Hello,

We supply electronics classes for pupils of 12 and up. We want a line-following robot car, sold as a kit that the pupils solder themselves, about 50,000 a year. Seen from above it should be a cat's head with two ears, and nothing may stick out past that outline. It should fit within 125 x 125 mm and 60 mm in height, and weigh under 150 g without cells.

It follows a black line, 15 to 20 mm wide, on white paper or a pale floor, round bends down to 150 mm radius. Along the line it should average 5 to 20 cm/s, so that a class can watch it steer. There is to be no programming. Pupils must be able to adjust it to the room's light and stop it with one switch. Lights should show that it is on and which way it is steering.

Everything must be solderable with an ordinary hand iron, in fewer than 100 joints.

It runs at 3 V from two AA cells (IEC R6, up to 14.5 mm across and 50.5 mm long), which the schools buy. A set should last two hours of running. A cell put in backwards must not make contact.

Our other classroom kits use the common TT drive size, and we want to share spares. So the drive units need a 5.4 mm shaft with two flats 3.7 mm apart, reaching out on both sides to 35 mm overall. The gearbox is 22.5 mm high, with two 3 mm cross holes, 17.5 mm apart and 20 mm from the shaft. Pupils will hold the wheels still, so each drive must stand 0.035 N m at the wheel.

Kind regards

# The design

**1. What the line and the lesson ask for**

The car weighs about 125 g, and two cells add 46 g, so the floor carries 1.7 N. The hardest duty is a held wheel, at 0.035 N m. The rest follows from three limits: soldering by hand, 3 V, and the cat's outline.

**2. Steering by switching two motors**

A steered front wheel needs an actuator with position control. Two driven wheels on one axle steer by their difference in speed, which a comparator can switch. Only one motor runs at a time, and the car pivots on the stopped wheel. With a track of 76 mm its middle then turns on a 38 mm radius, well inside the 150 mm bend.

Two photoresistors hang 20 mm apart, over the edges of the widest line and 61 mm ahead of the axle. Each side's divider feeds both halves of an LM393, crosswise. The side that sees black stops its own motor and starts the other, so the car weaves along the line. A 10 kohm trimmer on each side balances the two for the room.

**3. The circuit board is the chassis**

A moulded body with a board inside would need another large part and its mould. A 1.6 mm FR4 board is stiff enough, since 1.7 N midway between axle and skid bends it by about 0.01 mm, and it can be routed to the cat's outline: a 110 mm circle with two ears.

Wheels beside the board would stand at least 5 mm outside the outline on each side. Instead they rise through two slots of 39 x 6 mm. The 4 mm rim has 1 mm of room on each side. The slots' rear corners leave only about 2 mm of board, the chassis's weakest place. A drop test has to show whether the slots must end sooner; the tyre leaves 2.7 mm there.

The cells lie on top, over the axle, where their weight gives the tyres grip. The 58 mm holder fits between the slots, whose inner edges are 70 mm apart.

**4. Drives in the TT size**

- **Ratio.** A size 130 motor turns at 5,100 rpm on 3 V. On a 40 mm wheel that is 10.7 m/s, and half of it on average, since the motors take turns. The speed range therefore asks for a ratio between about 27 and 107.
- **Stages.** Two stages of 7 to 1 would need a 56-tooth wheel, 28 mm across at module 0.5, in a box 22.5 mm high. Four smaller stages fit on two axes 11.25 mm apart: 26/8 x 36/9 x 28/16 x 30/14 = 48.75.
- **Speed.** 5,100 / 48.75 = 105 rpm, or 0.22 m/s at the wheel and 0.11 m/s along the line.
- **Torque.** 1 mN m x 48.75 x 0.72 efficiency = 0.035 N m at stall. The skid carries about 0.5 N. At a friction of 0.3 it asks for some 0.12 N at the driven wheel, or 2.5 mN m.
- **Teeth.** 0.035 N m on a 7.5 mm pitch radius is 4.7 N. Over a 2.1 mm face this gives 4.7 / (2.1 x 0.5 x 0.36) = 12 MPa, easy for acetal, which yields at about 65 MPa.
- **Bearings.** At these loads plain bores with 0.1 mm of play are enough. The first gear and the third run on a 2 mm steel pin, and the idler runs loose on the output shaft.

The motor pinion has only about 0.5 mm of wall over its bore. It is gated in its closed end, so no weld line runs down that wall.

**5. Holding the drives, wheels and third foot**

The gearbox's cross holes run parallel to the axle, so screws would need brackets. A 30 x 17 mm foam pad does without. The stall torque loads its edge with 35 N mm / (17 x 30² / 6 mm³) = 0.014 MPa. A standing car loads the inner edge all the time, with 0.6 N x 15 mm / (30 x 17² / 6 mm³) = 0.006 MPa. Foam tape creeps, so its grade has to be chosen and tried for that. The price is that a drive has to be cut off, and goes back with a new pad.

The wheel's hub is a push fit on the shaft's flats, which carry the torque. A small screw keeps it on.

The third foot is an M4 x 30 bolt with a domed cap nut, 50 mm ahead of the axle. A caster would add moving parts to save 0.15 N of drag. The cap nut is set until the board lies level, and a nylon patch locks it.

**6. Making 3 V go far enough**

The stalled motor is 3 ohms. Cells, springs and leads add about 0.5 ohm, and the transistor takes its share, so a start draws about 0.8 A and leaves 3 - 0.8 x 0.5 = 2.6 V.

- The LM393 works from 2 V.
- The SS8550D transistors have a gain of at least 160 at 0.1 A, and less at 0.8 A. With the full gain a start needs 5 mA of base current. Base resistors of 100 ohms allow that; 10 ohms would drive the comparator into its current limit.
- The floor lamps are red: (3 - 2) / 51 ohms = 20 mA. White ones need about 3 V and would go dark at each start. A 100 uF capacitor steadies each lamp.
- The holder's springs are plated carbon steel, with a quarter of stainless steel's resistance.
- A Schottky diode across each motor keeps its kick off the transistor.

**7. Wires**

Each motor's two wires rise through a window in the board and end in single sockets on a two-pin header. A motor that runs backwards is put right by swapping them. The battery leads drop through two 4 mm holes at the rear and are soldered underneath. The black lead returns through the latching switch.

**Making, at 50,000 cars a year**

- Board: etched, drilled, plated and routed FR4. The windows' corners have a 0.5 mm radius for the cutter.
- Gear cases, covers, wheels and cell holder: injection-moulded ABS, with draft on the walls. Slides form the tyre groove and the outsides of the holder's end walls.
- Gears and output shafts: injection-moulded acetal. The loose gears are gated outside their thrust faces. The shafts have no draft, and neither have the wheels' sockets for them.
- Motor straps: injection-moulded LDPE, which stretches over its hooks.
- Tyres: compression-moulded silicone.
- Contacts: headed brass eyelets and coiled, nickel-plated spring steel.
- Pads: die-cut foam tape.
- Bought: motors, gear pins, screws, bolt and nuts, and all electronic parts, the soldered ones with leads.

**Assembly**

1. Press the gear pin into the case. Add the crown gear, then the motor with its pinion.
2. Add the idler, pin gear and output shaft. Grease, close the cover, drive two screws and hook on the strap.
3. Set the springs and eyelets into the cell holder.
4. Solder the board: low parts first, then tall ones, with the sensors last, from below.
5. Fit tyres, wheels and wheel screws, and solder two wires to each motor. Stick the drives under the board with the wheels centred in their slots, and plug in the wires.
6. Stick on the holder and solder its leads. Fit the bolt, nut and cap nut, and level the board.
7. Fit the cells, switch on and balance the trimmers over the line.

**Check against the brief**

- Outline and size: met. The board is 110 x 110 mm, everything lies inside its outline, and the wire arches reach about 51 mm.
- Mass: met, at an estimated 125 g without cells.
- Line and bends: the geometry allows them; to be tested. The photoresistors are unshielded, so strong side light may need a new trim.
- Speed: met by calculation on fresh cells, at 11 cm/s at most; to be tested as the cells run down.
- Hand soldering: met, with 76 joints on the board, 4 on the motor tags and 2 on the holder's eyelets. The motors' cut-outs will add 4.
- Adjustment and stop: met, with two trimmers and one switch. There is nothing to program.
- Lights: met by calculation. A red lamp across each motor shows which one runs, and a third shows power. Blue ones would get only 1 to 3 mA from fresh cells and fade as these run down. At 2.4 V the red power lamp still gets (2.4 - 2) / 51 ohms = 8 mA. The ear lamps lose about 0.2 V more in their transistors and get 4 mA, which is to be tried in a bright room.
- Two hours: about 1.5 Ah / 0.34 A = 4.4 h on alkaline cells; to be tested. Zinc-carbon ones give far less at this current, so the buyer has to be asked whether the schools will buy alkaline.
- Cell size: met. A bay is 14.6 mm wide, and its 53.7 mm leave the spring 3.2 mm behind the longest cell.
- Reversed cell: met. Shoulders keep it 0.5 mm off the plus contact.
- TT size: met. The gearbox is 22.5 mm high, with two 3 mm holes 17.5 mm apart and 20 mm from the shaft, which is 35 mm long. The shaft is moulded without draft, so both ends have the full 5.4 mm and flats 3.7 mm apart. Draft would thin it to 5.2 mm at the wheel end and 5.05 mm at the idle end, and its flats to 3.55 mm at both, and spare wheels might sit loose. Whether the ends leave the mould cleanly has to be tried, and so has the fit of spare wheels.
- Held wheel: met for the teeth, missed for the motor's heat. There is no fuse, so a long stall heats the motor and transistor. Before release each motor needs a thermal cut-out on its can, in one of its wires, that opens before the can is too hot to touch. The transistor can wait for it, with at most 3² / (4 x 3.5 ohms) = 0.64 W of its 1 W. The cut-out's temperature and its place beside the strap have to be worked out and tried, and the model doesn't have it yet. A start also leans on the transistor's gain at 0.8 A, most of all on half-used cells, and is to be tested. The data sheets promise only a gain of 40 there and 6 mA from the LM393, or 0.24 A. Unless a motor is shown to start on that, each base needs a stronger driver.

design.py (build123d, millimetres) builds the pieces and their assembly, and ends with product, the parts list, where each made piece names the folder of its shop programs. Its other words: bodies: what moves as one, the first standing still; joins: how the copies of a body hold; joints: a tree, each at 0 in the pose drawn; couples: gears, screws, belts and cables; rolls: how it runs on the floor; cables: drawn only; order: each copy with the way it comes from, and how far; show: about six seconds of the product at work; along: threaded on before the wire is fixed; carries: the load of its use; yearly: how many are made in a year; spec: the ratings, loads, sizes and flows of such a product; drives: what moves each axis. Part 1 of 2:

FILE: design.py
"""Cat-head line-following car: a soldering kit whose circuit board is its chassis.

The ears point to -y, and +x is the car's left.
"""
from functools import cache
from math import acos, atan2, cos, degrees, pi, prod, radians, sin, sqrt, tan

from build123d import *


RIGHT, LEFT = -1, 1
SIDES = {RIGHT: "right", LEFT: "left"}
DRAFT, FINE_DRAFT, SHUT_OFF = 1, 0.6, 3
RUN_PLAY = 0.1  # on the diameter of the gears' bearings; three of them in a row open a mesh by 0.15
LEAD_IN = 0.3
ON_FLOOR = (Align.CENTER, Align.CENTER, Align.MIN)

# Board
BOARD_D, BOARD_T = 110, 1.6
EAR_ROOT_IN, EAR_FRONT, EAR_TIP, EAR_FLANK, EAR_ROOT_OUT = (26, -48.2), (35.7, -52), (46, -52.7), (47.3, -41), (45.8, -30)
EAR_TIP_R = 2.5
EAR_WINDOW = ((39.8, -48.3), (36.5, -46.3), (41.2, -41))
ROUTER_R = 0.5
TRACK, AXLE_Y = 76, 15
SLOT_Y, SLOT_W, SLOT_L = 14, 6, 39
WIRE_WINDOW, WIRE_WINDOW_W, WIRE_WINDOW_L = (31.7, -28.7), 5.4, 3
LEAD_PORT, LEAD_PORT_D = (30.2, 39), 4
BATTERY_PAD = (23.5, 43.5)
SKID_Y, SKID_HOLE = -35.2, 4.3
LEAD_HOLE, PIN_HOLE = 0.8, 1
TAPE_T = 1
DRIVE_PAD, DRIVE_PAD_X = (30, 17), 8.5
HOLDER_PAD, PAD_CORNER = (50, 24), 1

# Gearbox, in its own frame: X from the output shaft to the motor, Z along the shaft toward the wheel
DRIVE_X = 23
BOX_REAR, BOX_FRONT, BOX_H, BOX_HALF, BOX_WALL, BOX_CORNER, BOX_EDGE = -11.2, 25.8, 22.5, 9.4, 1.5, 4.5, 0.5
BOX_FLOOR = BOX_HALF - BOX_WALL
LUG_L, LUG_W, LUG_HALF, LUG_HOLE = 5, 5.2, 1.4, 2.8
CROSS_HOLE_X, CROSS_HOLE_PITCH, CROSS_HOLE_D = 20, 17.5, 3
SCREW_X, SCREW_PITCH, SCREW_SEAT = 23, 11.6, 7.5
CASE_SCREW_D, CASE_SCREW_L, SCREW_PILOT, SCREW_CLEAR, SCREW_POCKET = 2, 14, 1.7, 2.2, 4
BOSS_WALL = 1
REAR_PEG, FRONT_PEG, PEG_D, PEG_L, PEG_PLAY = (-8.1, 8.1), (23.7, 9.2), 1.6, 2, 0.1
NECK_END, NECK_R, NECK_HALF, MOTOR_PLAY = 36.8, 11.1, 8.7, 0.1
HOOK_LIP, HOOK_THROAT, HOOK_CREST, HOOK_FOOT, HOOK_W, HOOK_UNDER, HOOK_TOP = 30.4, 31.2, 32.4, 34.4, 4.4, 10, 11
HOOK_CREST_R = 2
HOOK_WINDOW_L, HOOK_WINDOW_W = 2, 4.8
LOCATOR_D, LOCATOR_H = 4, 2
PIN_X, PIN_D, PIN_L, PIN_FOOT, PIN_BOSS_D = 11.25, 2, 18, -8.4, 4.2
PIN_GRIP, PIN_PLAY = 0.02, 0.04  # the pin is pressed into the case, and the cover slips over it
SHAFT_BOSS_D, CORING_D, CORING_DEPTH = 7.5, 2, 6

# Gear train: teeth, profile shift and tip diameter, and where each lies along Z
# With all bearing play taken up, the spur stages keep contact ratios of 1.1, 1.2 and 1.2, and the backlash grows to 0.15.
# Wheels whose faces overlap stand 0.8 apart or more, of which the stacks' end play takes 0.3 and their tilt 0.25 at most.
MODULE, PRESSURE_ANGLE, BACKLASH, END_PLAY = 0.5, 20, 0.05, 0.1
MOTOR_PINION, CROWN_TEETH = (8, 0.3, 5.1), 26
CROWN_PINION, IDLER_WHEEL = (9, 0.5, 5.9), (36, -0.5, 18.6)
IDLER_PINION, PIN_WHEEL = (16, 0.45, 9.5), (28, 0.05, 15.1)
PIN_PINION, OUTPUT_WHEEL = (14, 0.4, 8.4), (30, 0.1, 16.1)
STAGES = (CROWN_TEETH / MOTOR_PINION[0], IDLER_WHEEL[0] / CROWN_PINION[0], PIN_WHEEL[0] / IDLER_PINION[0], OUTPUT_WHEEL[0] / PIN_PINION[0])
RATIO = prod(STAGES)
PINION_L, PINION_BORE_L, PINION_HUB_L = 5.3, 4.5, 1  # its closed end stops on the shaft's tip, and a plain hub takes the lead-in
PINION_GRIP = 0.01  # tight on the plain shaft; with the knurl its wall is stretched by 0.8%, or 20 MPa
CROWN_FOOT, CROWN_BACK, CROWN_WEB, CROWN_ROOT, CROWN_TIP, CROWN_TOP = -4.8, -4.4, -3.2, -2.7, -1.7, 3
CROWN_R_IN, CROWN_R_OUT = 6.3, 7.2
CROWN_GAP = ((6.1, 0.68, 1.02), (7.3, 0.22, 1.5))  # radius, and a gap's width at root and tip
GEAR_HUB_D = 4
IDLER_FOOT, IDLER_STEP, IDLER_TOP = -0.7, 1.3, 5.3
PIN_GEAR_FOOT, PIN_GEAR_STEP, PIN_GEAR_TOP = CROWN_TOP + END_PLAY, 4.6, BOX_FLOOR - END_PLAY
OUTPUT_FOOT, OUTPUT_TOP, COLLAR_TOP, COLLAR_D = IDLER_TOP + END_PLAY, 7.5, BOX_FLOOR - END_PLAY, 7.4
SHAFT_D, SHAFT_FLATS, SHAFT_HALF, FLATS_FROM = 5.4, 3.7, 17.5, 10.2  # the TT gearmotor's shaft
SHAFT_PILOT, SHAFT_BORE, CORES_MEET = 1.4, 1.9, 2.7  # the wheel screw's pilot, the hollow of the idle end, and where they meet

# Size 130 motor: shaft along +z from the front face
MOTOR_X = BOX_FRONT + 0.15
MOTOR_D, MOTOR_FLATS, CAN_L, CAN_WALL, MOTOR_L = 20, 15, 20.5, 0.7, 25
NOSE_D, NOSE_L, TAIL_D, TAIL_L, CAP_EDGE, CAP_WALL = 6, 1.6, 10, 2.3, 2, 1.2
ROTOR_D, ROTOR_FRONT, ROTOR_BACK, BUSH_PLAY = 2, 9.4, -28.4, 0.04
KNURL_D, KNURL_FROM, KNURL_L, KNURL_RIDGES = 2.08, 5.9, 3.2, 10  # a fine straight knurl, drawn into the pinion that it bites
ARMATURE_D, ARMATURE_FROM, ARMATURE_L, POLE_W, SHOE_T, SHOE_GAP = 12.6, -14, 9, 2, 1, 1.6
COIL_FROM, COIL_L, COIL_T = 2.4, 2, 1.6
MAGNET_GAP, MAGNET_W, MAGNET_FROM, MAGNET_L = 0.4, 11, -16, 13
COMMUTATOR_D, COMMUTATOR_L = 4, 6
BRUSH_Z, BRUSH_W, BRUSH_T, TAG_END, TAG_EYE = -21.8, 2, 0.3, 8.6, 1
CAN_TAB_W, CAN_TAB_L, CAP_GROOVE_W = 2.4, 2, 3.2

# Motor strap
STRAP_T, STRAP_W, STRAP_TIP, STRAP_BEND, STRAP_RING = 1, 8.4, 28.2, 3, 15.6
STRAP_LEG, STRAP_EYE_END, STRAP_EYE_W = 8.85, 38, 5
STRAP_TAB_W, STRAP_TAB_END, STRAP_TAB_R = 10.6, 41, 1.5
STRAP_STRETCH = 0.4  # the legs are short by this much, so drawn into the hooks, and pull the motor against the bulkhead
STRAP_END = MOTOR_X + MOTOR_L

# Wheel: z outward from the middle of the tyre
WHEEL_D, WHEEL_W, RIM_IN_D, WEB_T, RIM_BLEND = 36, 4, 30.5, 1.6, 0.6
TYRE_D, TYRE_CORD = 40, 3
TYRE_STRETCH = 0.6  # the bore lies this far under the groove's floor; the tyre is drawn into the rim, not stretched over it
HUB_D, HUB_IN, HUB_OUT, HUB_HOLE = 7.8, -4.5, 3.7, 2
HUB_GRIP = 0.03  # a push fit on the shaft's round and flats
HUB_FLOOR = DRIVE_X + SHAFT_HALF - TRACK / 2
RIBS, RIB_W = 4, 1.2
STUD_RADII, STUD_D, STUD_TOP, STUD_HOLE = (5, 9.3), 3.8, 3.2, 1.8
WHEEL_ANGLE = 50
WHEEL_SCREW_D, WHEEL_SCREW_L, WHEEL_SCREW_PITCH = 1.7, 6, 0.7  # the shaft is 2 d across its flats
WHEEL_SCREW_HEAD = (4, 1.4)

# Heights
AXLE_Z = TYRE_D / 2
BOARD_Z = AXLE_Z + BOX_H / 2 + TAPE_T
BOARD_TOP = BOARD_Z + BOARD_T

# Cell holder: two bays for IEC R6 (AA) cells, 14.5 x 50.5 at most
HOLDER_Y, HOLDER_L, HOLDER_W, HOLDER_H, HOLDER_CORNER = 15, 58, 32.6, 14, 3.5
HOLDER_WALL, END_WALL, RAIL_H, CRADLE_R = 1, 1.7, 5.5, 3.5
END_RIM, END_EDGE, SIDE_H, NOTCH_H, NOTCH_R = 0.3, 0.5, 4.7, 5, 0.8
CELL_R, DIVIDER_T = 7.3, 1.1
BAY_Y, CELL_Z = CELL_R + DIVIDER_T / 2, CELL_R + HOLDER_WALL
CLIP_FROM, CLIP_TO, CLIP_CORNER, CLIP_LEAN = 9, 24.5, 2.5, 2
CLIP_Z, CLIP_R, CLIP_WRAP = 9.4, 5, 38  # the curl leaves a mouth of 13.6, under the thinnest cell's 13.7; the thickest pushes it aside by 0.9, with 7 N
DIVIDER_H, DIVIDER_LOW, DIVIDER_HIGH = 13.4, 11.3, 22.5
RECESS_D, RECESS_DEPTH, DIMPLE_D = 9.4, 0.6, 1.4
END_SLOT_W, END_SLOT_H, END_SLOT_Z = 1.8, 7.4, 5.6
MOUNT_HOLE_D = 3.2
FLOOR_WINDOW, FLOOR_WINDOW_X = (3, 7), -22.5
BRIDGE_SLIT_W, BRIDGE_SLIT_Z = 1.9, 10.8  # wide enough for the bridge to come down past the ramp
WALL_X = HOLDER_L / 2 - END_WALL  # the end walls' inner face, at the cells' axis
EYELET_D, EYELET_BORE, EYELET_PLAY = 3, 2.2, 0.2
EYELET_FLANGE, EYELET_FLANGE_T, EYELET_EDGE = 4.8, 0.3, 0.15  # the flange, and the anvil behind it, pass through the spring's tip, 5.4 inside
PETALS, PETAL_T, PETAL_W, PETAL_R = 4, 0.3, 2.2, 2.7
SPRING_WIRE, SPRING_BASE_R, SPRING_TIP_R, SPRING_PITCH, SPRING_TURNS = 0.6, 5, 3, 2.8, 4
SPRING_EYE_R = 1.9
EYELET_GRIP = END_WALL - RECESS_DEPTH + SPRING_WIRE
PLUS_X = WALL_X - SPRING_WIRE - EYELET_FLANGE_T  # the plus contacts' face
PIP_ROOM = 2.9  # round the R6 pip, 5.5 across at most; above it a ramp of 19 degrees leads the pip onto the contact
KEY_PROUD, KEY_W, KEY_H, KEY_TOP = 0.5, 1.2, 6, 10.2  # shoulders that a pip of 1 reaches past, and a reversed cell stops on
RAMP_WINDOW = 1.6

# Skid: an ISO 7045 screw with an ISO 4032 nut and a DIN 1587 cap nut, which is set so that the board lies level
SKID_D, SKID_L, NUT_AF, NUT_H = 4, 30, 7, 3.2
BOLT_HEAD_D, BOLT_HEAD_H = 8, 3.1
CAP_NUT_H, CAP_NUT_D, CAP_NUT_THREAD, CAP_NUT_SHOULDER = 8, 6.6, 4.8, (2.9, 6.5)

# Electronic parts: z = 0 is the face of the board that they stand on
PITCH, LEAD_D, LEAD_SEAT = 2.54, 0.5, 0.6
TAIL = BOARD_T + 1
RESISTOR_SPAN, SMALL_RESISTOR, LARGE_RESISTOR = 3 * PITCH, (3.6, 1.9), (6, 2.5)
DIODE_SPAN, DIODE_L, DIODE_D, DIODE_LEAD_D, DIODE_TAIL = 4 * PITCH, 5.2, 2.7, 0.75, BOARD_T + 0.4  # DO-41, cut short under the holder
LED_D, LED_H, LED_FLANGE_D, LED_FLANGE_H = 5, 8.6, 5.8, 1
LAMP_DROP, LAMP_POST = 13, 4
CELL_DROP, PHOTOCELL_D, PHOTOCELL_FLATS, PHOTOCELL_T, PHOTOCELL_SPAN = 18, 5.2, 4.3, 2.1, 3.6
CAPACITOR_D, CAPACITOR_H, CAPACITOR_SPAN, SLEEVE_T, SLEEVE_MOUTH = 5.2, 11, 2, 0.15, 3.6
TRIMMER_W, TRIMMER_L, TRIMMER_H, TRIMMER_FOOT, TRIMMER_ROTOR_D, TRIMMER_WELL, TRIMMER_TURN = 6.7, 7, 4.6, 0.4, 3.2, 2, 135
TRIMMER_SUNK = 0.3
TO92_D, TO92_FLAT, TO92_H, TO92_LIFT = 4.5, 1.2, 4.6, 1.8
DIP_W, DIP_L, DIP_T, DIP_LIFT, DIP_ROWS, DIP_PIN_T = 6.4, 9.4, 3.3, 0.7, 3 * PITCH, 0.25
HEADER_H, POST_W, POST_H, POST_TAIL = 2.5, 0.64, 8.5, 3
SOCKET_W, SOCKET_H, CONTACT_W, CONTACT_H, CONTACT_GRIP = 2.5, 12.3, 1.7, 9.5, 0.02
SWITCH_W, SWITCH_H, SWITCH_ROWS, SWITCH_PITCH, SWITCH_WELL = 7, 7, 5, 2, 5
LATCH_WINDOW, LATCH_Z, LATCH_TONGUE, LATCH_SUNK = (1.4, 2.2), 5.2, 4.6, 0.15
PLUNGER_FOOT, PLUNGER_STEM, PLUNGER_STEP, PLUNGER_H, SWITCH_STROKE = (4.2, 3.2), (2.8, 2.2), 8.2, 11, 2
PLUNGER_HEAD = (3.2, 2.2, 1)
MOTOR_WIRE_D, BATTERY_WIRE_D, ARCH_RISE, ARCH_REACH = 1.4, 1.2, 2, 11  # the arches are bent once by hand, and nothing moves them

# Their places on the left half of the board; the right half mirrors them
LAMP_AT, PHOTOCELL_AT, CAPACITOR_AT, TRIMMER_AT = (10, -40.2), (10, -46), (20, -40.2), (10, -30)
DIVIDER_R_AT, LAMP_R_AT, EAR_R_AT = (5, -45), (20, -30.4), (20, -25.4)
PULL_UP_AT, BASE_R_AT, TRANSISTOR_AT = (35, -20.5), (35, -16.6), (33, -10.7)
HEADER_AT, EAR_LAMP_AT = (WIRE_WINDOW[0], -32.4), (42.4, -49.6)
DIODE_AT = (7, 1.2)  # underneath, between the gearboxes: it keeps its motor's kick off the transistor and the ear lamp
COMPARATOR_AT, SWITCH_AT, POWER_LAMP_AT, POWER_R_AT = (0, -20.5), (0, 40), (18.3, 39.2), (-13.6, 38.3)


def pair(x, y):
    """A place on the right side, and its twin on the left."""
    return [(side * x, y) for side in SIDES]


def two_leads(span):
    return [(-span / 2, 0), (span / 2, 0)]


# Each kind of part: its leads in the order of their numbers, and its places (x, y, angle)
LEADS = {
    "Resistor 51R": two_leads(RESISTOR_SPAN), "Resistor 100R": two_leads(RESISTOR_SPAN),
    "Resistor 1k": two_leads(RESISTOR_SPAN), "Resistor 3k3": two_leads(RESISTOR_SPAN),
    "Ear lamp": two_leads(PITCH), "Power lamp": two_leads(PITCH), "Floor lamp": two_leads(PITCH),
    "Photoresistor": two_leads(PITCH), "Capacitor": two_leads(CAPACITOR_SPAN), "Header": two_leads(PITCH),
    "Diode": two_leads(DIODE_SPAN),
    "Trimmer": [(-PITCH, 0), (0, -PITCH), (PITCH, 0)],
    "Transistor": [(0, -PITCH), (0, 0), (0, PITCH)],
    "Comparator": [(row * DIP_ROWS / 2, row * (k - 1.5) * PITCH) for row in (1, -1) for k in range(4)],
    "Switch": [(row * SWITCH_ROWS / 2, k * SWITCH_PITCH) for row in (1, -1) for k in (1, 0, -1)],
}
PLACES = {
    "Resistor 51R": [(*p, 0) for p in pair(*LAMP_R_AT) + pair(*EAR_R_AT)] + [(*POWER_R_AT, 90)],
    "Resistor 100R": [(*p, 0) for p in pair(*BASE_R_AT)],
    "Resistor 1k": [(*p, 90) for p in pair(*DIVIDER_R_AT)],
    "Resistor 3k3": [(*p, 0) for p in pair(*PULL_UP_AT)],
    "Diode": [(*p, 90 + side * 90) for side, p in zip(SIDES, pair(*DIODE_AT))],
    "Ear lamp": [(*p, 90 - side * 45) for side, p in zip(SIDES, pair(*EAR_LAMP_AT))],
    "Power lamp": [(*POWER_LAMP_AT, 90)],
    "Floor lamp": [(*p, 90 - side * 90) for side, p in zip(SIDES, pair(*LAMP_AT))],
    "Photoresistor": [(*p, 90) for p in pair(*PHOTOCELL_AT)],
    "Capacitor": [(*p, 90 - side * 90) for side, p in zip(SIDES, pair(*CAPACITOR_AT))],
    "Header": [(*p, 0) for p in pair(*HEADER_AT)],
    "Trimmer": [(*p, 0) for p in pair(*TRIMMER_AT)],
    "Transistor": [(*p, 0) for p in pair(*TRANSISTOR_AT)],
    "Comparator": [(*COMPARATOR_AT, 0)],
    "Switch": [(*SWITCH_AT, 0)],
}
UNDERNEATH = ("Diode", "Floor lamp", "Photoresistor")


def seats(kind):
    """Where the parts of this kind stand on the board."""
    z, flip = (BOARD_Z, 180) if kind in UNDERNEATH else (BOARD_TOP, 0)
    return [Pos(x, y, z) * Rot(0, 0, angle) * Rot(flip, 0, 0) for x, y, angle in PLACES[kind]]


def lead_holes(kind):
    """For each part of this kind, the (x, y) of its holes."""
    return [[tuple((seat * Pos(*lead)).position)[:2] for lead in LEADS[kind]] for seat in seats(kind)]


def hole_size(kind):
    return PIN_HOLE if kind in ("Header", "Diode") else LEAD_HOLE


def polar(r, angle):
    return r * cos(radians(angle)), r * sin(radians(angle))


def lean(height, angle=FINE_DRAFT):
    return height * tan(radians(angle))


def discs(d, z, *centres):
    """Circles at height z, about the origin if no centres are given."""
    with BuildSketch(Plane.XY.offset(z)) as sketch:
        with Locations(*(centres or [(0, 0)])):
            Circle(d / 2)
    return sketch.sketch


def flatted(d, flats, plane):
    """A round section with two flats, which face along the plane's y."""
    with BuildSketch(plane) as sketch:
        Circle(d / 2)
        Rectangle(2 * d, flats, mode=Mode.INTERSECT)
    return sketch.sketch


def outline(plane, *corners):
    with BuildSketch(plane) as sketch:
        with BuildLine():
            Polyline(*corners, close=True)
        make_face()
    return sketch.sketch


def both(x, y):
    return (x, y), (x, -y)


# ---------------------------------------------------------------- board and tape

def board_outline():
    """The cat's head with its routed windows."""
    with BuildSketch() as ear:
        with BuildLine():
            ThreePointArc(EAR_ROOT_IN, EAR_FRONT, EAR_TIP)
            ThreePointArc(EAR_TIP, EAR_FLANK, EAR_ROOT_OUT)
            Line(EAR_ROOT_OUT, EAR_ROOT_IN)
        make_face()
        fillet(ear.vertices().sort_by_distance((*EAR_TIP, 0))[0], EAR_TIP_R)
    with BuildSketch() as windows:
        add(outline(Plane.XY, *EAR_WINDOW))
        with Locations((TRACK / 2, SLOT_Y)):
            Rectangle(SLOT_W, SLOT_L)
        with Locations(WIRE_WINDOW):
            Rectangle(WIRE_WINDOW_W, WIRE_WINDOW_L)
        fillet(windows.vertices(), ROUTER_R)
        mirror(about=Plane.YZ)
    with BuildSketch() as head:
        Circle(BOARD_D / 2)
        add([ear.sketch, ear.sketch.mirror(Plane.YZ)])
        roots = [head.vertices().sort_by_distance((*p, 0))[0] for p in pair(*EAR_ROOT_IN) + pair(*EAR_ROOT_OUT)]
        fillet(roots, 2 * ROUTER_R)
        add(windows.sketch, mode=Mode.SUBTRACT)
    return head.sketch


def make_board():
    with BuildPart() as board:
        extrude(board_outline(), BOARD_T, dir=(0, 0, 1))
        with BuildSketch():
            with Locations((0, SKID_Y)):
                Circle(SKID_HOLE / 2)
            with Locations(*pair(*LEAD_PORT)):
                Circle(LEAD_PORT_D / 2)
            with Locations(*pair(*BATTERY_PAD)):
                Circle(PIN_HOLE / 2)
            for kind in PLACES:
                with Locations(*[hole for part in lead_holes(kind) for hole in part]):
                    Circle(hole_size(kind) / 2)
        extrude(amount=BOARD_T, mode=Mode.SUBTRACT)
    return board.part


def tape_pad(size):
    with BuildPart() as pad:
        with BuildSketch():
            RectangleRounded(*size, PAD_CORNER)
        extrude(amount=TAPE_T)
    return pad.part


def make_drive_pad():
    return tape_pad(DRIVE_PAD)


def make_holder_pad():
    return tape_pad(HOLDER_PAD)


# ---------------------------------------------------------------- gearbox

def box_plan(inset):
    with BuildSketch() as plan:
        with Locations(((BOX_REAR + BOX_FRONT) / 2, 0)):
            Rectangle(BOX_FRONT - BOX_REAR - 2 * inset, BOX_H - 2 * inset)
        fillet(plan.vertices().group_by(Axis.X)[0], BOX_CORNER - inset)
    return plan.sketch


def hook_window():
    """The opening in the neck, through which the mould forms the hook's underside."""
    with BuildPart() as window:
        with Locations((HOOK_THROAT - HOOK_WINDOW_L / 2, 0, MOTOR_FLATS / 2)):
            Box(HOOK_WINDOW_L, HOOK_WINDOW_W, HOOK_UNDER - MOTOR_FLATS / 2, align=ON_FLOOR)
    return window.part


@cache
def shell_outside():
    """Half a gearbox as one solid, from the seam at z = 0 outward."""
    with BuildPart() as neck:
        extrude(flatted(2 * NECK_R, 2 * NECK_HALF, Plane.YZ.offset(BOX_FRONT - 1)), NECK_END - BOX_FRONT + 1)
        side = outline(Plane.XZ, (0, 0), (NECK_END, 0), (NECK_END - lean(BOX_HALF, DRAFT), BOX_HALF), (0, BOX_HALF))
        extrude(side, BOX_H, both=True, mode=Mode.INTERSECT)
    with BuildPart() as shell:
        extrude(box_plan(0), BOX_HALF, taper=DRAFT)
        fillet(shell.edges().group_by(Axis.Z)[-1], BOX_EDGE)
        add(neck.part)
        with BuildSketch():
            with Locations((BOX_REAR - LUG_L, 0)):
                Rectangle(LUG_L + 1, LUG_W, align=(Align.MIN, Align.CENTER))
        extrude(amount=LUG_HALF, taper=DRAFT)
        with BuildSketch(Plane.XZ) as hook:
            Polygon((HOOK_LIP, NECK_HALF), (HOOK_FOOT, NECK_HALF), (HOOK_CREST, HOOK_TOP), (HOOK_LIP, HOOK_TOP), align=None)
            lip, crest = hook.vertices().group_by(Axis.Y)[-1].sort_by(Axis.X)
            fillet(crest, HOOK_CREST_R)
            fillet(hook.vertices().sort_by_distance(lip)[0], BOX_EDGE)
        extrude(amount=HOOK_W / 2, both=True)
    return shell.part


@cache
def shell():
    """What case and cover share: walls, bulkhead, motor seat, hook and corner bosses."""
    with BuildPart() as seat:
        extrude(flatted(MOTOR_D + 2 * MOTOR_PLAY, MOTOR_FLATS + 2 * MOTOR_PLAY, Plane.YZ.offset(BOX_FRONT)), MOTOR_L)
        side = outline(Plane.XZ, (BOX_FRONT, 0), (STRAP_END, 0), (STRAP_END, BOX_HALF), (BOX_FRONT + lean(BOX_HALF, DRAFT), BOX_HALF))
        extrude(side, BOX_H, both=True, mode=Mode.INTERSECT)
    with BuildPart() as room:
        extrude(box_plan(BOX_WALL), BOX_FLOOR, taper=DRAFT)
        for y in (1, -1):
            web = outline(Plane.XY, (CROSS_HOLE_X, y * BOX_H / 2), (CROSS_HOLE_X, y * CROSS_HOLE_PITCH / 2), (SCREW_X, y * SCREW_PITCH / 2),
                          (BOX_FRONT, y * SCREW_PITCH / 2), (BOX_FRONT, y * BOX_H / 2))
            extrude(web, BOX_FLOOR, dir=(0, 0, 1), mode=Mode.SUBTRACT)
        for d, at in ((CROSS_HOLE_D, (CROSS_HOLE_X, CROSS_HOLE_PITCH / 2)), (SCREW_CLEAR + BOSS_WALL, (SCREW_X, SCREW_PITCH / 2)), (PEG_D, REAR_PEG)):
            with Locations(*both(*at)):
                Cone(d / 2 + BOSS_WALL, d / 2 + BOSS_WALL + lean(BOX_FLOOR), BOX_FLOOR, align=ON_FLOOR, mode=Mode.SUBTRACT)
    with BuildPart() as half:
        add(shell_outside())
        add([room.part, seat.part, hook_window()], mode=Mode.SUBTRACT)
        with Locations((BOX_FRONT, 0)):
            Cylinder(NOSE_D / 2 + MOTOR_PLAY, 4 * BOX_WALL, rotation=(0, 90, 0), mode=Mode.SUBTRACT)
        with Locations(*both(CROSS_HOLE_X, CROSS_HOLE_PITCH / 2)):
            Cone(CROSS_HOLE_D / 2 + lean(BOX_HALF), CROSS_HOLE_D / 2, BOX_HALF, align=ON_FLOOR, mode=Mode.SUBTRACT)
        extrude(discs(LUG_HOLE, 0, (BOX_REAR - LUG_L / 2, 0)), LUG_HALF, mode=Mode.SUBTRACT)
    return half.part


def bore(d, z, depth, *centres, draft=0):
    """A core pin that runs up from z, with a lead-in at its mouth."""
    with BuildPart() as pin:
        extrude(discs(d, z, *centres), depth, taper=draft)
        extrude(discs(d + 2 * LEAD_IN, z, *centres), 2 * LEAD_IN, taper=45)
    return pin.part


def corings():
    """Blind holes that thin the case's front corners."""
    with BuildPart() as pins:
        extrude(discs(CORING_D, BOX_HALF, *both(*FRONT_PEG)), -CORING_DEPTH, taper=DRAFT)
    return pins.part


@cache
def make_gear_case():
    """The inner half: it carries the pin, the pegs and the screws' threads."""
    with BuildPart() as case:
        add(shell())
        for d, x, top in ((SHAFT_BOSS_D, 0, END_PLAY - IDLER_FOOT), (PIN_BOSS_D, PIN_X, END_PLAY - CROWN_FOOT)):
            with Locations((x, 0, top)):
                Cone(d / 2, d / 2 + lean(BOX_FLOOR - top), BOX_FLOOR - top, align=ON_FLOOR)
        shaft_mouth = SHAFT_D + RUN_PLAY + 2 * lean(BOX_HALF + IDLER_FOOT - END_PLAY)  # the bore narrows to its running fit at the outer face
        add(bore(shaft_mouth, END_PLAY - IDLER_FOOT, BOX_HALF, draft=FINE_DRAFT), mode=Mode.SUBTRACT)
        add(bore(PIN_D - PIN_GRIP, END_PLAY - CROWN_FOOT, CROWN_FOOT - END_PLAY - PIN_FOOT, (PIN_X, 0)), mode=Mode.SUBTRACT)
        add(bore(SCREW_PILOT, 0, BOX_HALF, *both(SCREW_X, SCREW_PITCH / 2), draft=FINE_DRAFT), mode=Mode.SUBTRACT)
        add(corings(), mode=Mode.SUBTRACT)
        extrude(discs(PEG_D, 0, *both(*REAR_PEG), *both(*FRONT_PEG)), -PEG_L)
        chamfer(case.edges().group_by(Axis.Z)[0], LEAD_IN)
    return case.part


def screw_pockets():
    return discs(SCREW_POCKET, SCREW_SEAT, *both(SCREW_X, SCREW_PITCH / 2))


def locator():
    with BuildPart() as boss:
        extrude(discs(LOCATOR_D, BOX_HALF, (PIN_X, 0)), LOCATOR_H, taper=DRAFT)
        fillet(boss.edges().sort_by(Axis.Z)[-1], BOX_EDGE)
    return boss.part


@cache
def make_gear_cover():
    """The half toward the wheel: its locating boss takes the pin's end."""
    with BuildPart() as cover:
        add([shell(), locator()])
        add(bore(SHAFT_D + RUN_PLAY, BOX_FLOOR, BOX_WALL), mode=Mode.SUBTRACT)
        add(bore(PIN_D + PIN_PLAY, BOX_FLOOR, PIN_FOOT + PIN_L + END_PLAY - BOX_FLOOR, (PIN_X, 0)), mode=Mode.SUBTRACT)
        add(bore(SCREW_CLEAR, 0, BOX_HALF, *both(SCREW_X, SCREW_PITCH / 2)), mode=Mode.SUBTRACT)
        extrude(screw_pockets(), BOX_HALF, mode=Mode.SUBTRACT)
        extrude(discs(PEG_D + PEG_PLAY, 0, *both(*REAR_PEG), *both(*FRONT_PEG)), PEG_L + 1, mode=Mode.SUBTRACT)
    return cover.part


def gear_outline(gear, z):
    """Involute teeth at height z, the first of them on +x."""
    teeth, shift, tip_d = gear
    alpha, pitch_r = radians(PRESSURE_ANGLE), MODULE * teeth / 2
    base_r, root_r, tip_r = pitch_r * cos(alpha), pitch_r - MODULE * (1.25 - shift), tip_d / 2
    thickness = MODULE * (pi / 2 + 2 * shift * tan(alpha)) - BACKLASH / 2
    start_r = max(base_r, root_r)

    def flank(r, way):
        roll = acos(min(1, base_r / r))
        return polar(r, way * degrees(thickness / (2 * pitch_r) + tan(alpha) - alpha - tan(roll) + roll))

    with BuildSketch() as tooth:
        with BuildLine():
            for way in (-1, 1):
                ThreePointArc(*[flank(r, way) for r in (start_r, (start_r + tip_r) / 2, tip_r)])
            RadiusArc(flank(tip_r, -1), flank(tip_r, 1), -tip_r)
            Polyline(flank(start_r, 1), flank(root_r - MODULE / 2, 1), flank(root_r - MODULE / 2, -1), flank(start_r, -1))
        make_face()
    with BuildSketch(Plane.XY.offset(z)) as sketch:
        Circle(root_r)
        with PolarLocations(0, teeth):
            add(tooth.sketch)
    return sketch.sketch


def teeth_between(gear, foot, top):
    with BuildPart() as teeth:
        extrude(gear_outline(gear, foot), top - foot, dir=(0, 0, 1))
    return teeth.part


@cache
def make_motor_pinion():
    with BuildPart() as pinion:
        extrude(discs(GEAR_HUB_D, 0), PINION_HUB_L)
        add(teeth_between(MOTOR_PINION, PINION_HUB_L, PINION_L))
        add(bore(ROTOR_D - PINION_GRIP, 0, PINION_BORE_L), mode=Mode.SUBTRACT)
    return pinion.part


@cache
def make_crown_gear():
    with BuildPart() as gap:
        loft([outline(Plane.YZ.offset(r), (-root / 2, CROWN_ROOT), (root / 2, CROWN_ROOT), (tip / 2, CROWN_TIP), (-tip / 2, CROWN_TIP))
              for r, root, tip in CROWN_GAP])
    with BuildPart() as crown:
        dish = outline(Plane.XZ, (0, CROWN_FOOT), (GEAR_HUB_D / 2, CROWN_FOOT), (GEAR_HUB_D / 2, CROWN_BACK), (CROWN_R_OUT, CROWN_BACK),
                       (CROWN_R_OUT, CROWN_TIP), (CROWN_R_IN, CROWN_TIP), (CROWN_R_IN, CROWN_WEB), (0, CROWN_WEB))
        revolve(dish, Axis.Z)
        with PolarLocations(0, CROWN_TEETH):
            add(gap.part, mode=Mode.SUBTRACT)
        add(teeth_between(CROWN_PINION, CROWN_WEB, CROWN_TOP))
        add(bore(PIN_D + RUN_PLAY, CROWN_FOOT, CROWN_TOP - CROWN_FOOT), mode=Mode.SUBTRACT)
    return crown.part


@cache
def make_idler_gear():
    with BuildPart() as gear:
        add(teeth_between(IDLER_WHEEL, IDLER_FOOT, IDLER_STEP))
        add(teeth_between(IDLER_PINION, IDLER_STEP, IDLER_TOP))
        add(bore(SHAFT_D + RUN_PLAY, IDLER_FOOT, IDLER_TOP - IDLER_FOOT), mode=Mode.SUBTRACT)
    return gear.part


@cache
def make_pin_gear():
    with BuildPart() as gear:
        add(teeth_between(PIN_WHEEL, PIN_GEAR_FOOT, PIN_GEAR_STEP))
        add(teeth_between(PIN_PINION, PIN_GEAR_STEP, PIN_GEAR_TOP))
        add(bore(PIN_D + RUN_PLAY, PIN_GEAR_FOOT, PIN_GEAR_TOP - PIN_GEAR_FOOT), mode=Mode.SUBTRACT)
    return gear.part


def shaft_core(way):
    """The hollow of the output shaft, from its wheel end (way = 1) or its idle end."""
    end, r = way * SHAFT_HALF, (SHAFT_PILOT if way == 1 else SHAFT_BORE) / 2
    with BuildPart() as core:
        revolve(outline(Plane.XZ, (0, CORES_MEET), (r - lean(abs(end - CORES_MEET)), CORES_MEET), (r, end), (0, end)), Axis.Z)
    return core.part


@cache
def make_output_shaft():
    """Without draft, so that both ends have the full TT size."""
    with BuildPart() as shaft:
        Cylinder(SHAFT_D / 2, 2 * SHAFT_HALF)
        for y in (1, -1):
            for z in (1, -1):
                flat = outline(Plane.YZ, (y * SHAFT_FLATS / 2, z * FLATS_FROM), (y * SHAFT_FLATS / 2, z * SHAFT_HALF),
                               (y * SHAFT_D, z * SHAFT_HALF), (y * SHAFT_D, z * FLATS_FROM))
                extrude(flat, SHAFT_D, both=True, mode=Mode.SUBTRACT)
        chamfer(shaft.edges().group_by(Axis.Z)[0] + shaft.edges().group_by(Axis.Z)[-1], LEAD_IN)
        add(teeth_between(OUTPUT_WHEEL, OUTPUT_FOOT, OUTPUT_TOP))
        extrude(discs(COLLAR_D, OUTPUT_TOP), COLLAR_TOP - OUTPUT_TOP)
        add([shaft_core(1), shaft_core(-1)], mode=Mode.SUBTRACT)
    return shaft.part


def strap_bow(grow):
    """The strap seen from its edge, filled: its inside (grow = 0) or its outside."""
    end, leg = STRAP_END + grow, STRAP_LEG + grow
    narrow = leg - lean(end - STRAP_TIP)
    with BuildSketch(Plane.XZ) as bow:
        Polygon((STRAP_TIP, -leg), (end, -narrow), (end, narrow), (STRAP_TIP, leg), align=None)
        fillet(bow.vertices().group_by(Axis.X)[-1], STRAP_BEND + grow)
    return bow.sketch


@cache
def strap_outside(rounded=False):
    end = STRAP_END + STRAP_T
    edge = [(x, width / 2 - lean(x - STRAP_TIP)) for x, width in
            ((STRAP_TIP, STRAP_TAB_W), (STRAP_TAB_END, STRAP_TAB_W), (STRAP_TAB_END + STRAP_T, STRAP_W), (end, STRAP_W))]
    with BuildPart() as solid:
        with BuildSketch() as plan:
            Polygon(*[(x, -y) for x, y in edge], *edge[::-1], align=None)
            if rounded:
                fillet(plan.vertices().group_by(Axis.X)[0], STRAP_TAB_R)
        extrude(amount=BOX_H, both=True)
        with Locations(Plane.YZ.offset(STRAP_TIP)):
            Cone(STRAP_RING / 2 + lean(end - STRAP_TIP), STRAP_RING / 2, end - STRAP_TIP, align=ON_FLOOR)
        extrude(strap_bow(STRAP_T), STRAP_RING, both=True, mode=Mode.INTERSECT)
    return solid.part


def strap_eye():
    with BuildSketch() as eye:
        with Locations((STRAP_EYE_END, 0)):
            RectangleRounded(STRAP_EYE_END - HOOK_THROAT - STRAP_STRETCH, STRAP_EYE_W, LEAD_IN, align=(Align.MAX, Align.CENTER))
    return eye.sketch


@cache
def make_motor_strap():
    with BuildPart() as strap:
        add(strap_outside(rounded=True))
        extrude(strap_bow(0), STRAP_RING, both=True, mode=Mode.SUBTRACT)
        with Locations((STRAP_END, 0)):
            Cylinder(TAIL_D / 2 + MOTOR_PLAY, 4 * STRAP_T, rotation=(0, 90, 0), mode=Mode.SUBTRACT)
        extrude(strap_eye(), BOX_H, both=True, mode=Mode.SUBTRACT)
    return strap.part


# ---------------------------------------------------------------- motor (bought)

def motor_section(inset, z):
    return flatted(MOTOR_D - 2 * inset, MOTOR_FLATS - 2 * inset, Plane.XY.offset(z))


def can_tabs():
    """The two tabs of the can that are bent into the end cap."""
    with BuildPart() as tabs:
        with Locations(*[(x * (MOTOR_D / 2 - CAN_WALL), 0, -CAN_L - CAN_TAB_L / 2) for x in (1, -1)]):
            Box(CAN_WALL, CAN_TAB_W, CAN_TAB_L)
    return tabs.part


@cache
def make_motor_can():
    with BuildPart() as can:
        extrude(motor_section(0, 0), -CAN_L)
        fillet(can.edges().group_by(Axis.Z)[-1], 1)
        extrude(motor_section(CAN_WALL, -CAN_WALL), -CAN_L, mode=Mode.SUBTRACT)
        Cylinder(NOSE_D / 2, NOSE_L, align=ON_FLOOR)
        Hole((ROTOR_D + BUSH_PLAY) / 2)
        add(can_tabs())
    return can.part


@cache
def make_motor_magnet():
    with BuildPart() as magnet:
        with BuildSketch(Plane.XY.offset(MAGNET_FROM)):
            Circle(MOTOR_D / 2 - CAN_WALL)
            Circle(ARMATURE_D / 2 + MAGNET_GAP, mode=Mode.SUBTRACT)
            Rectangle(MOTOR_D, MAGNET_W, align=(Align.MIN, Align.CENTER), mode=Mode.INTERSECT)
        extrude(amount=MAGNET_L)
    return magnet.part


@cache
def make_motor_brush():
    """A leaf on the commutator, whose other end is the solder tag."""
    x, y = COMMUTATOR_D / 2, MOTOR_FLATS / 2
    with BuildPart() as brush:
        leaf = outline(Plane.XY, (x, -x), (x + BRUSH_T, -x), (x + BRUSH_T, y), (TAG_END, y), (TAG_END, y + BRUSH_T), (x, y + BRUSH_T))
        extrude(leaf, BRUSH_W / 2, both=True)
        with Locations((TAG_END - BRUSH_W / 2, y)):
            Cylinder(TAG_EYE / 2, 4 * BRUSH_T, rotation=(90, 0, 0), mode=Mode.SUBTRACT)
    return brush.part


BRUSHES = [Pos(0, 0, BRUSH_Z) * Rot(0, turn, 0) for turn in (0, 180)]


@cache
def make_motor_end_cap():
    with BuildPart() as cap:
        extrude(motor_section(0, -CAN_L), CAN_L - MOTOR_L)
        fillet(cap.edges().group_by(Axis.Z)[0], CAP_EDGE)
        extrude(discs(TAIL_D, -MOTOR_L), -TAIL_L)
        fillet(cap.edges().sort_by(Axis.Z)[0], BOX_EDGE)
        extrude(discs(2 * ROTOR_D, -MOTOR_L - TAIL_L), -LEAD_IN)
        room = flatted(MOTOR_D - 2 * CAP_WALL - 2 * CAN_WALL, MOTOR_FLATS - 2 * CAP_WALL, Plane.XY.offset(-CAN_L))
        extrude(room, CAN_L - MOTOR_L + CAP_WALL, mode=Mode.SUBTRACT)
        with Locations(*[(x * MOTOR_D / 2, 0, -MOTOR_L) for x in (1, -1)]):  # the grooves in which the can's tabs lie
            Box(3 * CAN_WALL, CAP_GROOVE_W, MOTOR_L, align=ON_FLOOR, mode=Mode.SUBTRACT)
        Hole((ROTOR_D + BUSH_PLAY) / 2, depth=2 * MOTOR_L)
        add([make_motor_brush().moved(place) for place in BRUSHES], mode=Mode.SUBTRACT)
    return cap.part


@cache
def make_motor_rotor():
    with BuildPart() as rotor:
        extrude(discs(ROTOR_D, ROTOR_BACK), ROTOR_FRONT - ROTOR_BACK)
        chamfer(rotor.edges().filter_by(GeomType.CIRCLE), 0.2)
        with BuildSketch(Plane.XY.offset(KNURL_FROM)):
            with PolarLocations(KNURL_D / 2 - LEAD_IN, KNURL_RIDGES):
                RegularPolygon(LEAD_IN, 4)
        extrude(amount=KNURL_L)
        with BuildSketch(Plane.XY.offset(ARMATURE_FROM)):
            Circle(ARMATURE_D / 2)
            Circle(ARMATURE_D / 2 - SHOE_T, mode=Mode.SUBTRACT)
            with PolarLocations(ARMATURE_D / 2, 3, start_angle=60):
                Rectangle(4 * SHOE_T, SHOE_GAP, mode=Mode.SUBTRACT)
            with PolarLocations((ARMATURE_D - SHOE_T) / 4, 3):
                Rectangle((ARMATURE_D - SHOE_T) / 2, POLE_W)
            Circle(COMMUTATOR_D / 2)
        extrude(amount=ARMATURE_L)
        extrude(discs(COMMUTATOR_D, CAP_WALL - MOTOR_L + END_PLAY), COMMUTATOR_L)
        extrude(discs(1.5 * ROTOR_D, -CAN_WALL - END_PLAY), -1)
    return rotor.part


@cache
def make_motor_winding():
    with BuildPart() as coil:
        with BuildSketch(Plane.YZ.offset(COIL_FROM)):
            with Locations((0, ARMATURE_FROM + ARMATURE_L / 2)):
                RectangleRounded(POLE_W + 2 * COIL_T, ARMATURE_L + 2 * COIL_T, COIL_T)
                Rectangle(POLE_W, ARMATURE_L, mode=Mode.SUBTRACT)
        extrude(amount=COIL_L)
    return coil.part


# ---------------------------------------------------------------- wheel

def hub_bore():
    """The socket for the flatted end of the TT gearmotor's shaft."""
    depth, mouth = HUB_FLOOR - HUB_IN, Plane.XY.offset(HUB_IN)
    d, flats = SHAFT_D - HUB_GRIP, SHAFT_FLATS - HUB_GRIP
    with BuildPart() as core:
        extrude(flatted(d, flats, mouth), depth)
        extrude(flatted(d + 2 * LEAD_IN, flats + 2 * LEAD_IN, mouth), 2 * LEAD_IN, taper=45)
    return core.part


@cache
def make_wheel():
    web = WEB_T - WHEEL_W / 2
    with BuildPart() as wheel:
        disc = outline(Plane.XZ, (0, HUB_IN), (HUB_D / 2, HUB_IN), (HUB_D / 2 + lean(-HUB_IN - WHEEL_W / 2, DRAFT), -WHEEL_W / 2), (WHEEL_D / 2, -WHEEL_W / 2),
                       (WHEEL_D / 2, WHEEL_W / 2), (RIM_IN_D / 2 + LEAD_IN, WHEEL_W / 2), (RIM_IN_D / 2, web),
                       (HUB_D / 2 + lean(HUB_OUT - web, DRAFT), web), (HUB_D / 2, HUB_OUT), (0, HUB_OUT))
        revolve(disc, Axis.Z)
        fillet(wheel.edges().filter_by(GeomType.CIRCLE).filter_by(lambda edge: abs(2 * edge.radius - RIM_IN_D) < 1), RIM_BLEND)
        Torus((TYRE_D - TYRE_CORD) / 2, TYRE_CORD / 2, mode=Mode.SUBTRACT)
        with BuildSketch(Plane.XY.offset(web)):
            with PolarLocations(HUB_D / 2 - 1, RIBS):
                Rectangle((RIM_IN_D - HUB_D) / 2 + 2, RIB_W, align=(Align.MIN, Align.CENTER))
        extrude(amount=WHEEL_W / 2 - web, taper=DRAFT)
        studs = [polar(r, 360 * k / RIBS) for r in STUD_RADII for k in range(RIBS)]
        with Locations(*[(x, y, web) for x, y in studs]):
            Cone(STUD_D / 2 + lean(STUD_TOP - web, DRAFT), STUD_D / 2, STUD_TOP - web, align=ON_FLOOR)
        with Locations(*[(x, y, -WHEEL_W / 2) for x, y in studs]):
            Cone(STUD_HOLE / 2, STUD_HOLE / 2 + lean(HUB_OUT + WHEEL_W / 2), HUB_OUT + WHEEL_W / 2, align=ON_FLOOR, mode=Mode.SUBTRACT)
        add(hub_bore(), mode=Mode.SUBTRACT)
        Hole(HUB_HOLE / 2)
    return wheel.part


@cache
def make_tyre():
    with BuildPart() as tyre:
        depth = TYRE_CORD + TYRE_STRETCH
        with BuildSketch(Plane.XZ):
            with Locations(((TYRE_D - depth) / 2, 0)):
                SlotOverall(depth, TYRE_CORD)
        revolve(axis=Axis.Z)
    return tyre.part


# ---------------------------------------------------------------- cell holder

def holder_side(z):
    return HOLDER_W / 2 - lean(z)


def holder_wall(z):
    return WALL_X + lean(z - CELL_Z)


def clip_sides(rounded):
    """The four clips seen from the front; rounded, they have their corners and the low walls that join them to the ends."""
    top = on_clip(HOLDER_WALL, CLIP_WRAP)[1] + LEAD_IN
    slant = lean(top, CLIP_LEAN)
    with BuildSketch(Plane.XZ) as sides:
        Polygon((CLIP_FROM, 0), (CLIP_TO, 0), (CLIP_TO - slant, top), (CLIP_FROM + slant, top), align=None)
        if rounded:
            with Locations((CLIP_TO - 1, 0)):
                Rectangle(WALL_X - CLIP_TO + 1 + LEAD_IN, NOTCH_H, align=Align.MIN)
            fillet(sides.vertices().sort_by_distance((CLIP_FROM, top, 0))[0], CLIP_CORNER)
            fillet([sides.vertices().sort_by_distance((CLIP_TO, z, 0))[0] for z in (top, NOTCH_H)], NOTCH_R)
        mirror(about=Plane.YZ)
    return sides.sketch


def on_clip(depth, angle):
    """A point of the curl, at this depth under its inner face."""
    y, z = polar(CLIP_R + depth, angle)
    return BAY_Y + CELL_R - CLIP_R + y, CLIP_Z + z


def clips():
    """The side walls, where they rise and curl over the cells."""
    wall = holder_side(CLIP_Z) - BAY_Y - CELL_R
    with BuildPart() as solid:
        with BuildSketch(Plane.YZ):
            with BuildLine():
                Polyline(on_clip(0, 0), (BAY_Y + CELL_R, SIDE_H), (holder_side(SIDE_H), SIDE_H), on_clip(wall, 0))
                ThreePointArc(*[on_clip(wall, a) for a in (0, CLIP_WRAP / 2, CLIP_WRAP)])
                Line(on_clip(wall, CLIP_WRAP), on_clip(0, CLIP_WRAP))
                ThreePointArc(*[on_clip(0, a) for a in (CLIP_WRAP, CLIP_WRAP / 2, 0)])
            make_face()
            mirror(about=Plane.YZ)
        extrude(amount=HOLDER_L / 2, both=True)
        extrude(clip_sides(True), HOLDER_W, both=True, mode=Mode.INTERSECT)
    return solid.part


@cache
def clip_windows():
    """The openings in the floor, through which the mould forms the clips' undersides."""
    lip = on_clip(0, CLIP_WRAP)
    with BuildPart() as solid:
        with BuildSketch(Plane.YZ):
            with BuildLine():
                Polyline(lip, (lip[0] - lean(lip[1], 2 * SHUT_OFF), 0), (BAY_Y + CELL_R + lean(CLIP_Z), 0), on_clip(0, 0))
                ThreePointArc(*[on_clip(0, a) for a in (0, CLIP_WRAP / 2, CLIP_WRAP)])
            make_face()
            mirror(about=Plane.YZ)
        extrude(amount=HOLDER_L / 2, both=True)
        extrude(clip_sides(False), HOLDER_W, both=True, mode=Mode.INTERSECT)
    return solid.part


PLUS_SEATS = {LEFT: WALL_X - SPRING_WIRE, RIGHT: WALL_X}  # at the right end the bridge's eye lies under the eyelet; at the left a pad does


def at_plus_contact(end, half, *corners):
    """A profile of (distance from the holder's middle, height), drawn half to each side of that end's plus contact, with draft."""
    crest, y = CELL_Z + PIP_ROOM, -end * BAY_Y
    low, high = half + lean(crest, DRAFT), half + lean(crest - HOLDER_H, DRAFT)
    with BuildPart() as solid:
        extrude(outline(Plane.XZ, *[(end * x, z) for x, z in corners]), HOLDER_W, both=True)
        sides = outline(Plane.YZ, (y - low, 0), (y + low, 0), (y + high, HOLDER_H), (y - high, HOLDER_H))
        extrude(sides, HOLDER_L, both=True, mode=Mode.INTERSECT)
    return solid.part


def plus_guides(end):
    """The ramp above a plus contact, and the polarity shoulders beside it."""
    inside, key = WALL_X + LEAD_IN, PLUS_X - KEY_PROUD
    ramp = (PLUS_X, 0), (PLUS_X, CELL_Z + PIP_ROOM), (holder_wall(HOLDER_H), HOLDER_H), (inside, HOLDER_H), (inside, 0)
    shoulders = (key - lean(KEY_H), 0), (key, KEY_H), (holder_wall(KEY_TOP), KEY_TOP), (inside, KEY_TOP), (inside, 0)
    return [at_plus_contact(end, PIP_ROOM, *ramp), at_plus_contact(end, PIP_ROOM + KEY_W, *shoulders)]


@cache
def ramp_window(end):
    """The opening in the floor, through which the mould forms the ramp's underside and the eyelet's seat."""
    seat, crest = PLUS_SEATS[end], CELL_Z + PIP_ROOM
    return at_plus_contact(end, PIP_ROOM, (seat + lean(CELL_Z), 0), (seat - lean(PIP_ROOM), crest),
                           (seat - RAMP_WINDOW, crest), (seat - RAMP_WINDOW - lean(crest, SHUT_OFF), 0))


EYELETS = ((RIGHT, 1), (LEFT, 1), (LEFT, -1))  # end and bay: the bridge, the minus pole, the plus pole


@cache
def end_recesses(end):
    """The round recesses, slot and contact holes in one end wall."""
    face = Plane((end * HOLDER_L / 2, 0, 0), x_dir=(0, end, 0), z_dir=(end, 0, 0))
    with BuildPart() as solid:
        with BuildSketch(face):
            with Locations(*pair(BAY_Y, CELL_Z)):
                Circle(RECESS_D / 2)
            with Locations((0, END_SLOT_Z)):
                Rectangle(END_SLOT_W, END_SLOT_H)
        extrude(amount=-RECESS_DEPTH)
        for bay in (1, -1):
            with BuildSketch(face):
                with Locations((end * bay * BAY_Y, CELL_Z)):
                    Circle((EYELET_D + EYELET_PLAY if (end, bay) in EYELETS else DIMPLE_D) / 2)
            extrude(amount=-END_WALL - SPRING_WIRE - LEAD_IN)
    return solid.part

def make_cell_holder():
    top = HOLDER_H + 1
    with BuildPart() as room:
        with BuildSketch(Plane.YZ) as bays:
            low, high = CELL_R - lean(CELL_R), CELL_R + lean(top - CELL_Z)
            Polygon((BAY_Y - low, HOLDER_WALL), (BAY_Y + low, HOLDER_WALL), (BAY_Y + high, top), (BAY_Y - high, top), align=None)
            fillet(bays.vertices().group_by(Axis.Y)[0], CRADLE_R)
            Polygon((BAY_Y, SIDE_H), (holder_side(SIDE_H), SIDE_H), (holder_side(0), 0), (HOLDER_W, 0), (HOLDER_W, top), (BAY_Y, top), align=None)
            mirror(about=Plane.YZ)
        extrude(amount=HOLDER_L / 2, both=True)
        divider = [(HOLDER_L / 2, top), (HOLDER_L / 2, DIVIDER_H), (DIVIDER_HIGH, DIVIDER_H), (DIVIDER_LOW, RAIL_H)]
        extrude(outline(Plane.XZ, *divider, *[(-x, z) for x, z in divider[::-1]]), BAY_Y, both=True)
        slit = outline(Plane.XZ, (-HOLDER_L / 2, BRIDGE_SLIT_Z), (BRIDGE_SLIT_W - WALL_X, BRIDGE_SLIT_Z),
                       (BRIDGE_SLIT_W - WALL_X + LEAD_IN, top), (-HOLDER_L / 2, top))
        extrude(slit, BAY_Y, both=True)
        between_walls = outline(Plane.XZ, (-holder_wall(0), 0), (holder_wall(0), 0), (holder_wall(top), top), (-holder_wall(top), top))
        extrude(between_walls, HOLDER_W, both=True, mode=Mode.INTERSECT)
    with BuildPart() as holder:
        with BuildSketch(Plane.YZ) as end:
            low, high = holder_side(0) + END_RIM, holder_side(HOLDER_H) + END_RIM
            Polygon((-low, 0), (low, 0), (high, HOLDER_H), (-high, HOLDER_H), align=None)
            fillet(end.vertices().group_by(Axis.Y)[-1], HOLDER_CORNER)
        extrude(amount=HOLDER_L / 2, both=True)
        fillet([edge for face in holder.faces().filter_by(Axis.X) for edge in face.edges().sort_by(Axis.Z)[1:]], END_EDGE)
        add(room.part, mode=Mode.SUBTRACT)
        add(clips())
        add(clip_windows(), mode=Mode.SUBTRACT)
        for side in SIDES:
            add(plus_guides(side))
            add(ramp_window(side), mode=Mode.SUBTRACT)
        with BuildSketch():
            with Locations(*both(0, BAY_Y)):
                Circle(MOUNT_HOLE_D / 2)
            with Locations(*both(FLOOR_WINDOW_X, BAY_Y)):
                RectangleRounded(*FLOOR_WINDOW, ROUTER_R)
        extrude(amount=2 * HOLDER_WALL, mode=Mode.SUBTRACT)
        add([end_recesses(side) for side in SIDES], mode=Mode.SUBTRACT)
    return holder.part


EYELET_TOP = EYELET_GRIP + EYELET_FLANGE_T
EYELET_RIM = (EYELET_FLANGE / 2, EYELET_GRIP), (EYELET_FLANGE / 2, EYELET_TOP - EYELET_EDGE), (EYELET_FLANGE / 2 - 3 * EYELET_EDGE, EYELET_TOP)


def eyelet_tube(length):
    """Barrel and bevelled flange; z = 0 is the outer face of the wall, and the barrel reaches length past it."""
    with BuildPart() as tube:
        revolve(outline(Plane.XZ, (EYELET_BORE / 2, -length), (EYELET_D / 2, -length), (EYELET_D / 2, EYELET_GRIP),
                        *EYELET_RIM, (EYELET_BORE / 2, EYELET_TOP)), Axis.Z)
    return tube.part


@cache
def make_contact_eyelet():
    """As set: the barrel's end is split into a star."""
    with BuildPart() as eyelet:
        add(eyelet_tube(PETAL_T))
        with BuildSketch():
            with PolarLocations(0, PETALS, start_angle=180 / PETALS):
                Rectangle(PETAL_R, PETAL_W, align=(Align.MIN, Align.CENTER))
            Circle(PETAL_R, mode=Mode.INTERSECT)
            Circle(EYELET_BORE / 2, mode=Mode.SUBTRACT)
        extrude(amount=-PETAL_T)
    return eyelet.part


# A spring's wire as (degrees, radius, pitch) bends and straight lengths, from its eye to its tip
CONE = [(180, round(SPRING_BASE_R - (SPRING_BASE_R - SPRING_TIP_R) * (k + 1) / (2 * SPRING_TURNS), 2), SPRING_PITCH) for k in range(2 * SPRING_TURNS)]
SPRING_COILS = [(180, SPRING_BASE_R, 0), *CONE, (180, SPRING_TIP_R, 0)]
BRIDGE_L = sqrt((2 * BAY_Y) ** 2 - (SPRING_BASE_R - SPRING_EYE_R) ** 2)
SPRING_EYE = [(180, SPRING_EYE_R, 0), (90, SPRING_EYE_R, 0)]
END_SPRING = [*SPRING_EYE, (180, (SPRING_EYE_R + SPRING_BASE_R) / 2, 0), *SPRING_COILS]
BRIDGE_SPRING = [*SPRING_EYE, BRIDGE_L, *SPRING_COILS]


def wire_points(moves):
    """Points along a wire that starts on +x, winding anticlockwise about the origin."""
    at, heading = Vector(moves[0][1], 0, 0), 90
    points = [at]
    for move in moves:
        if isinstance(move, tuple):
            angle, r, pitch = move
            centre, steps = at + Vector(*polar(r, heading + 90)), angle // 30
            points += [centre + Vector(*polar(r, heading - 90 + 30 * k), pitch * k / 12) for k in range(1, steps + 1)]
            heading += angle
        else:
            points += [at + Vector(*polar(move * k / 12, heading)) for k in range(1, 13)]
        at = points[-1]
    return points


def wound(moves):
    with BuildPart() as spring:
        with BuildLine() as path:
            Spline(*wire_points(moves))
        with BuildSketch(Plane(path.line @ 0, z_dir=path.line % 0)):
            Circle(SPRING_WIRE / 2)
        sweep(path=path.line, binormal=path.line.edge().moved(Pos(0, 0, 1)))
    return spring.part


def make_end_spring():
    return wound(END_SPRING)


def make_bridge_spring():
    return wound(BRIDGE_SPRING)


# ---------------------------------------------------------------- fasteners (bought)

def pan_screw(d, length, head_d, head_h, point):
    """Cross-recessed; z = 0 under the head."""
    with BuildPart() as screw:
        with BuildSketch(Plane.XZ) as half:
            with BuildLine():
                rim = (head_d / 2, 0.45 * head_h)
                Polyline((0, head_h), (0, -length), (d / 2 - point[0], -length), (d / 2, point[1] - length), (d / 2, 0), (head_d / 2, 0), rim)
                TangentArc((0, head_h), rim, tangent=(1, 0))
            make_face()
            fillet(half.vertices().sort_by_distance((*rim, 0))[0], 0.5 * head_h)
        revolve(axis=Axis.Z)
        for turn in (0, 90):
            wing = outline(Plane.XZ.rotated((0, 0, turn)), (-0.3 * head_d, head_h), (0, 0.2 * head_h), (0.3 * head_d, head_h))
            extrude(wing, 0.06 * head_d, both=True, mode=Mode.SUBTRACT)
    return screw.part


def tapping_screw(d, length, head_d, head_h):
    return pan_screw(d, length, head_d, head_h, (0.4 * d, 0.8 * d))


def make_case_screw():
    return tapping_screw(CASE_SCREW_D, CASE_SCREW_L, 1.9 * CASE_SCREW_D, 0.83 * CASE_SCREW_D)


def make_wheel_screw():
    return tapping_screw(WHEEL_SCREW_D, WHEEL_SCREW_L, *WHEEL_SCREW_HEAD)


def make_skid_bolt():
    return pan_screw(SKID_D, SKID_L, BOLT_HEAD_D, BOLT_HEAD_H, (0.48, 0.48))


def hexagon():
    corner, bevel = NUT_AF / sqrt(3), 0.4
    with BuildPart() as body:
        with BuildSketch():
            RegularPolygon(corner, 6)
        extrude(amount=NUT_H)
        revolve(outline(Plane.XZ, (0, 0), (NUT_AF / 2 - 0.1, 0), (corner + 0.1, bevel), (corner + 0.1, NUT_H - bevel), (NUT_AF / 2 - 0.1, NUT_H), (0, NUT_H)),
                Axis.Z, mode=Mode.INTERSECT)
    return body.part


def make_skid_nut():
    with BuildPart() as nut:
        add(hexagon())
        Hole(SKID_D / 2)
    return nut.part


def domed(d, height):
    """A round post that ends in a half ball."""
    with BuildPart() as post:
        with BuildSketch(Plane.XZ):
            with BuildLine():
                Polyline((0, height), (0, 0), (d / 2, 0), (d / 2, height - d / 2))
                RadiusArc((0, height), (d / 2, height - d / 2), d / 2)
            make_face()
        revolve(axis=Axis.Z)
    return post.part


def make_cap_nut():
    with BuildPart() as nut:
        add(hexagon())
        with BuildSketch(Plane.XZ) as dome:
            with BuildLine():
                Polyline((0, CAP_NUT_H), (0, NUT_H), (CAP_NUT_D / 2, NUT_H), CAP_NUT_SHOULDER)
                TangentArc((0, CAP_NUT_H), CAP_NUT_SHOULDER, tangent=(1, 0))
            make_face()
            fillet(dome.vertices().sort_by_distance((*CAP_NUT_SHOULDER, 0))[0], 1)
        revolve(axis=Axis.Z)
        Cylinder(SKID_D / 2, CAP_NUT_THREAD, align=ON_FLOOR, mode=Mode.SUBTRACT)
    return nut.part
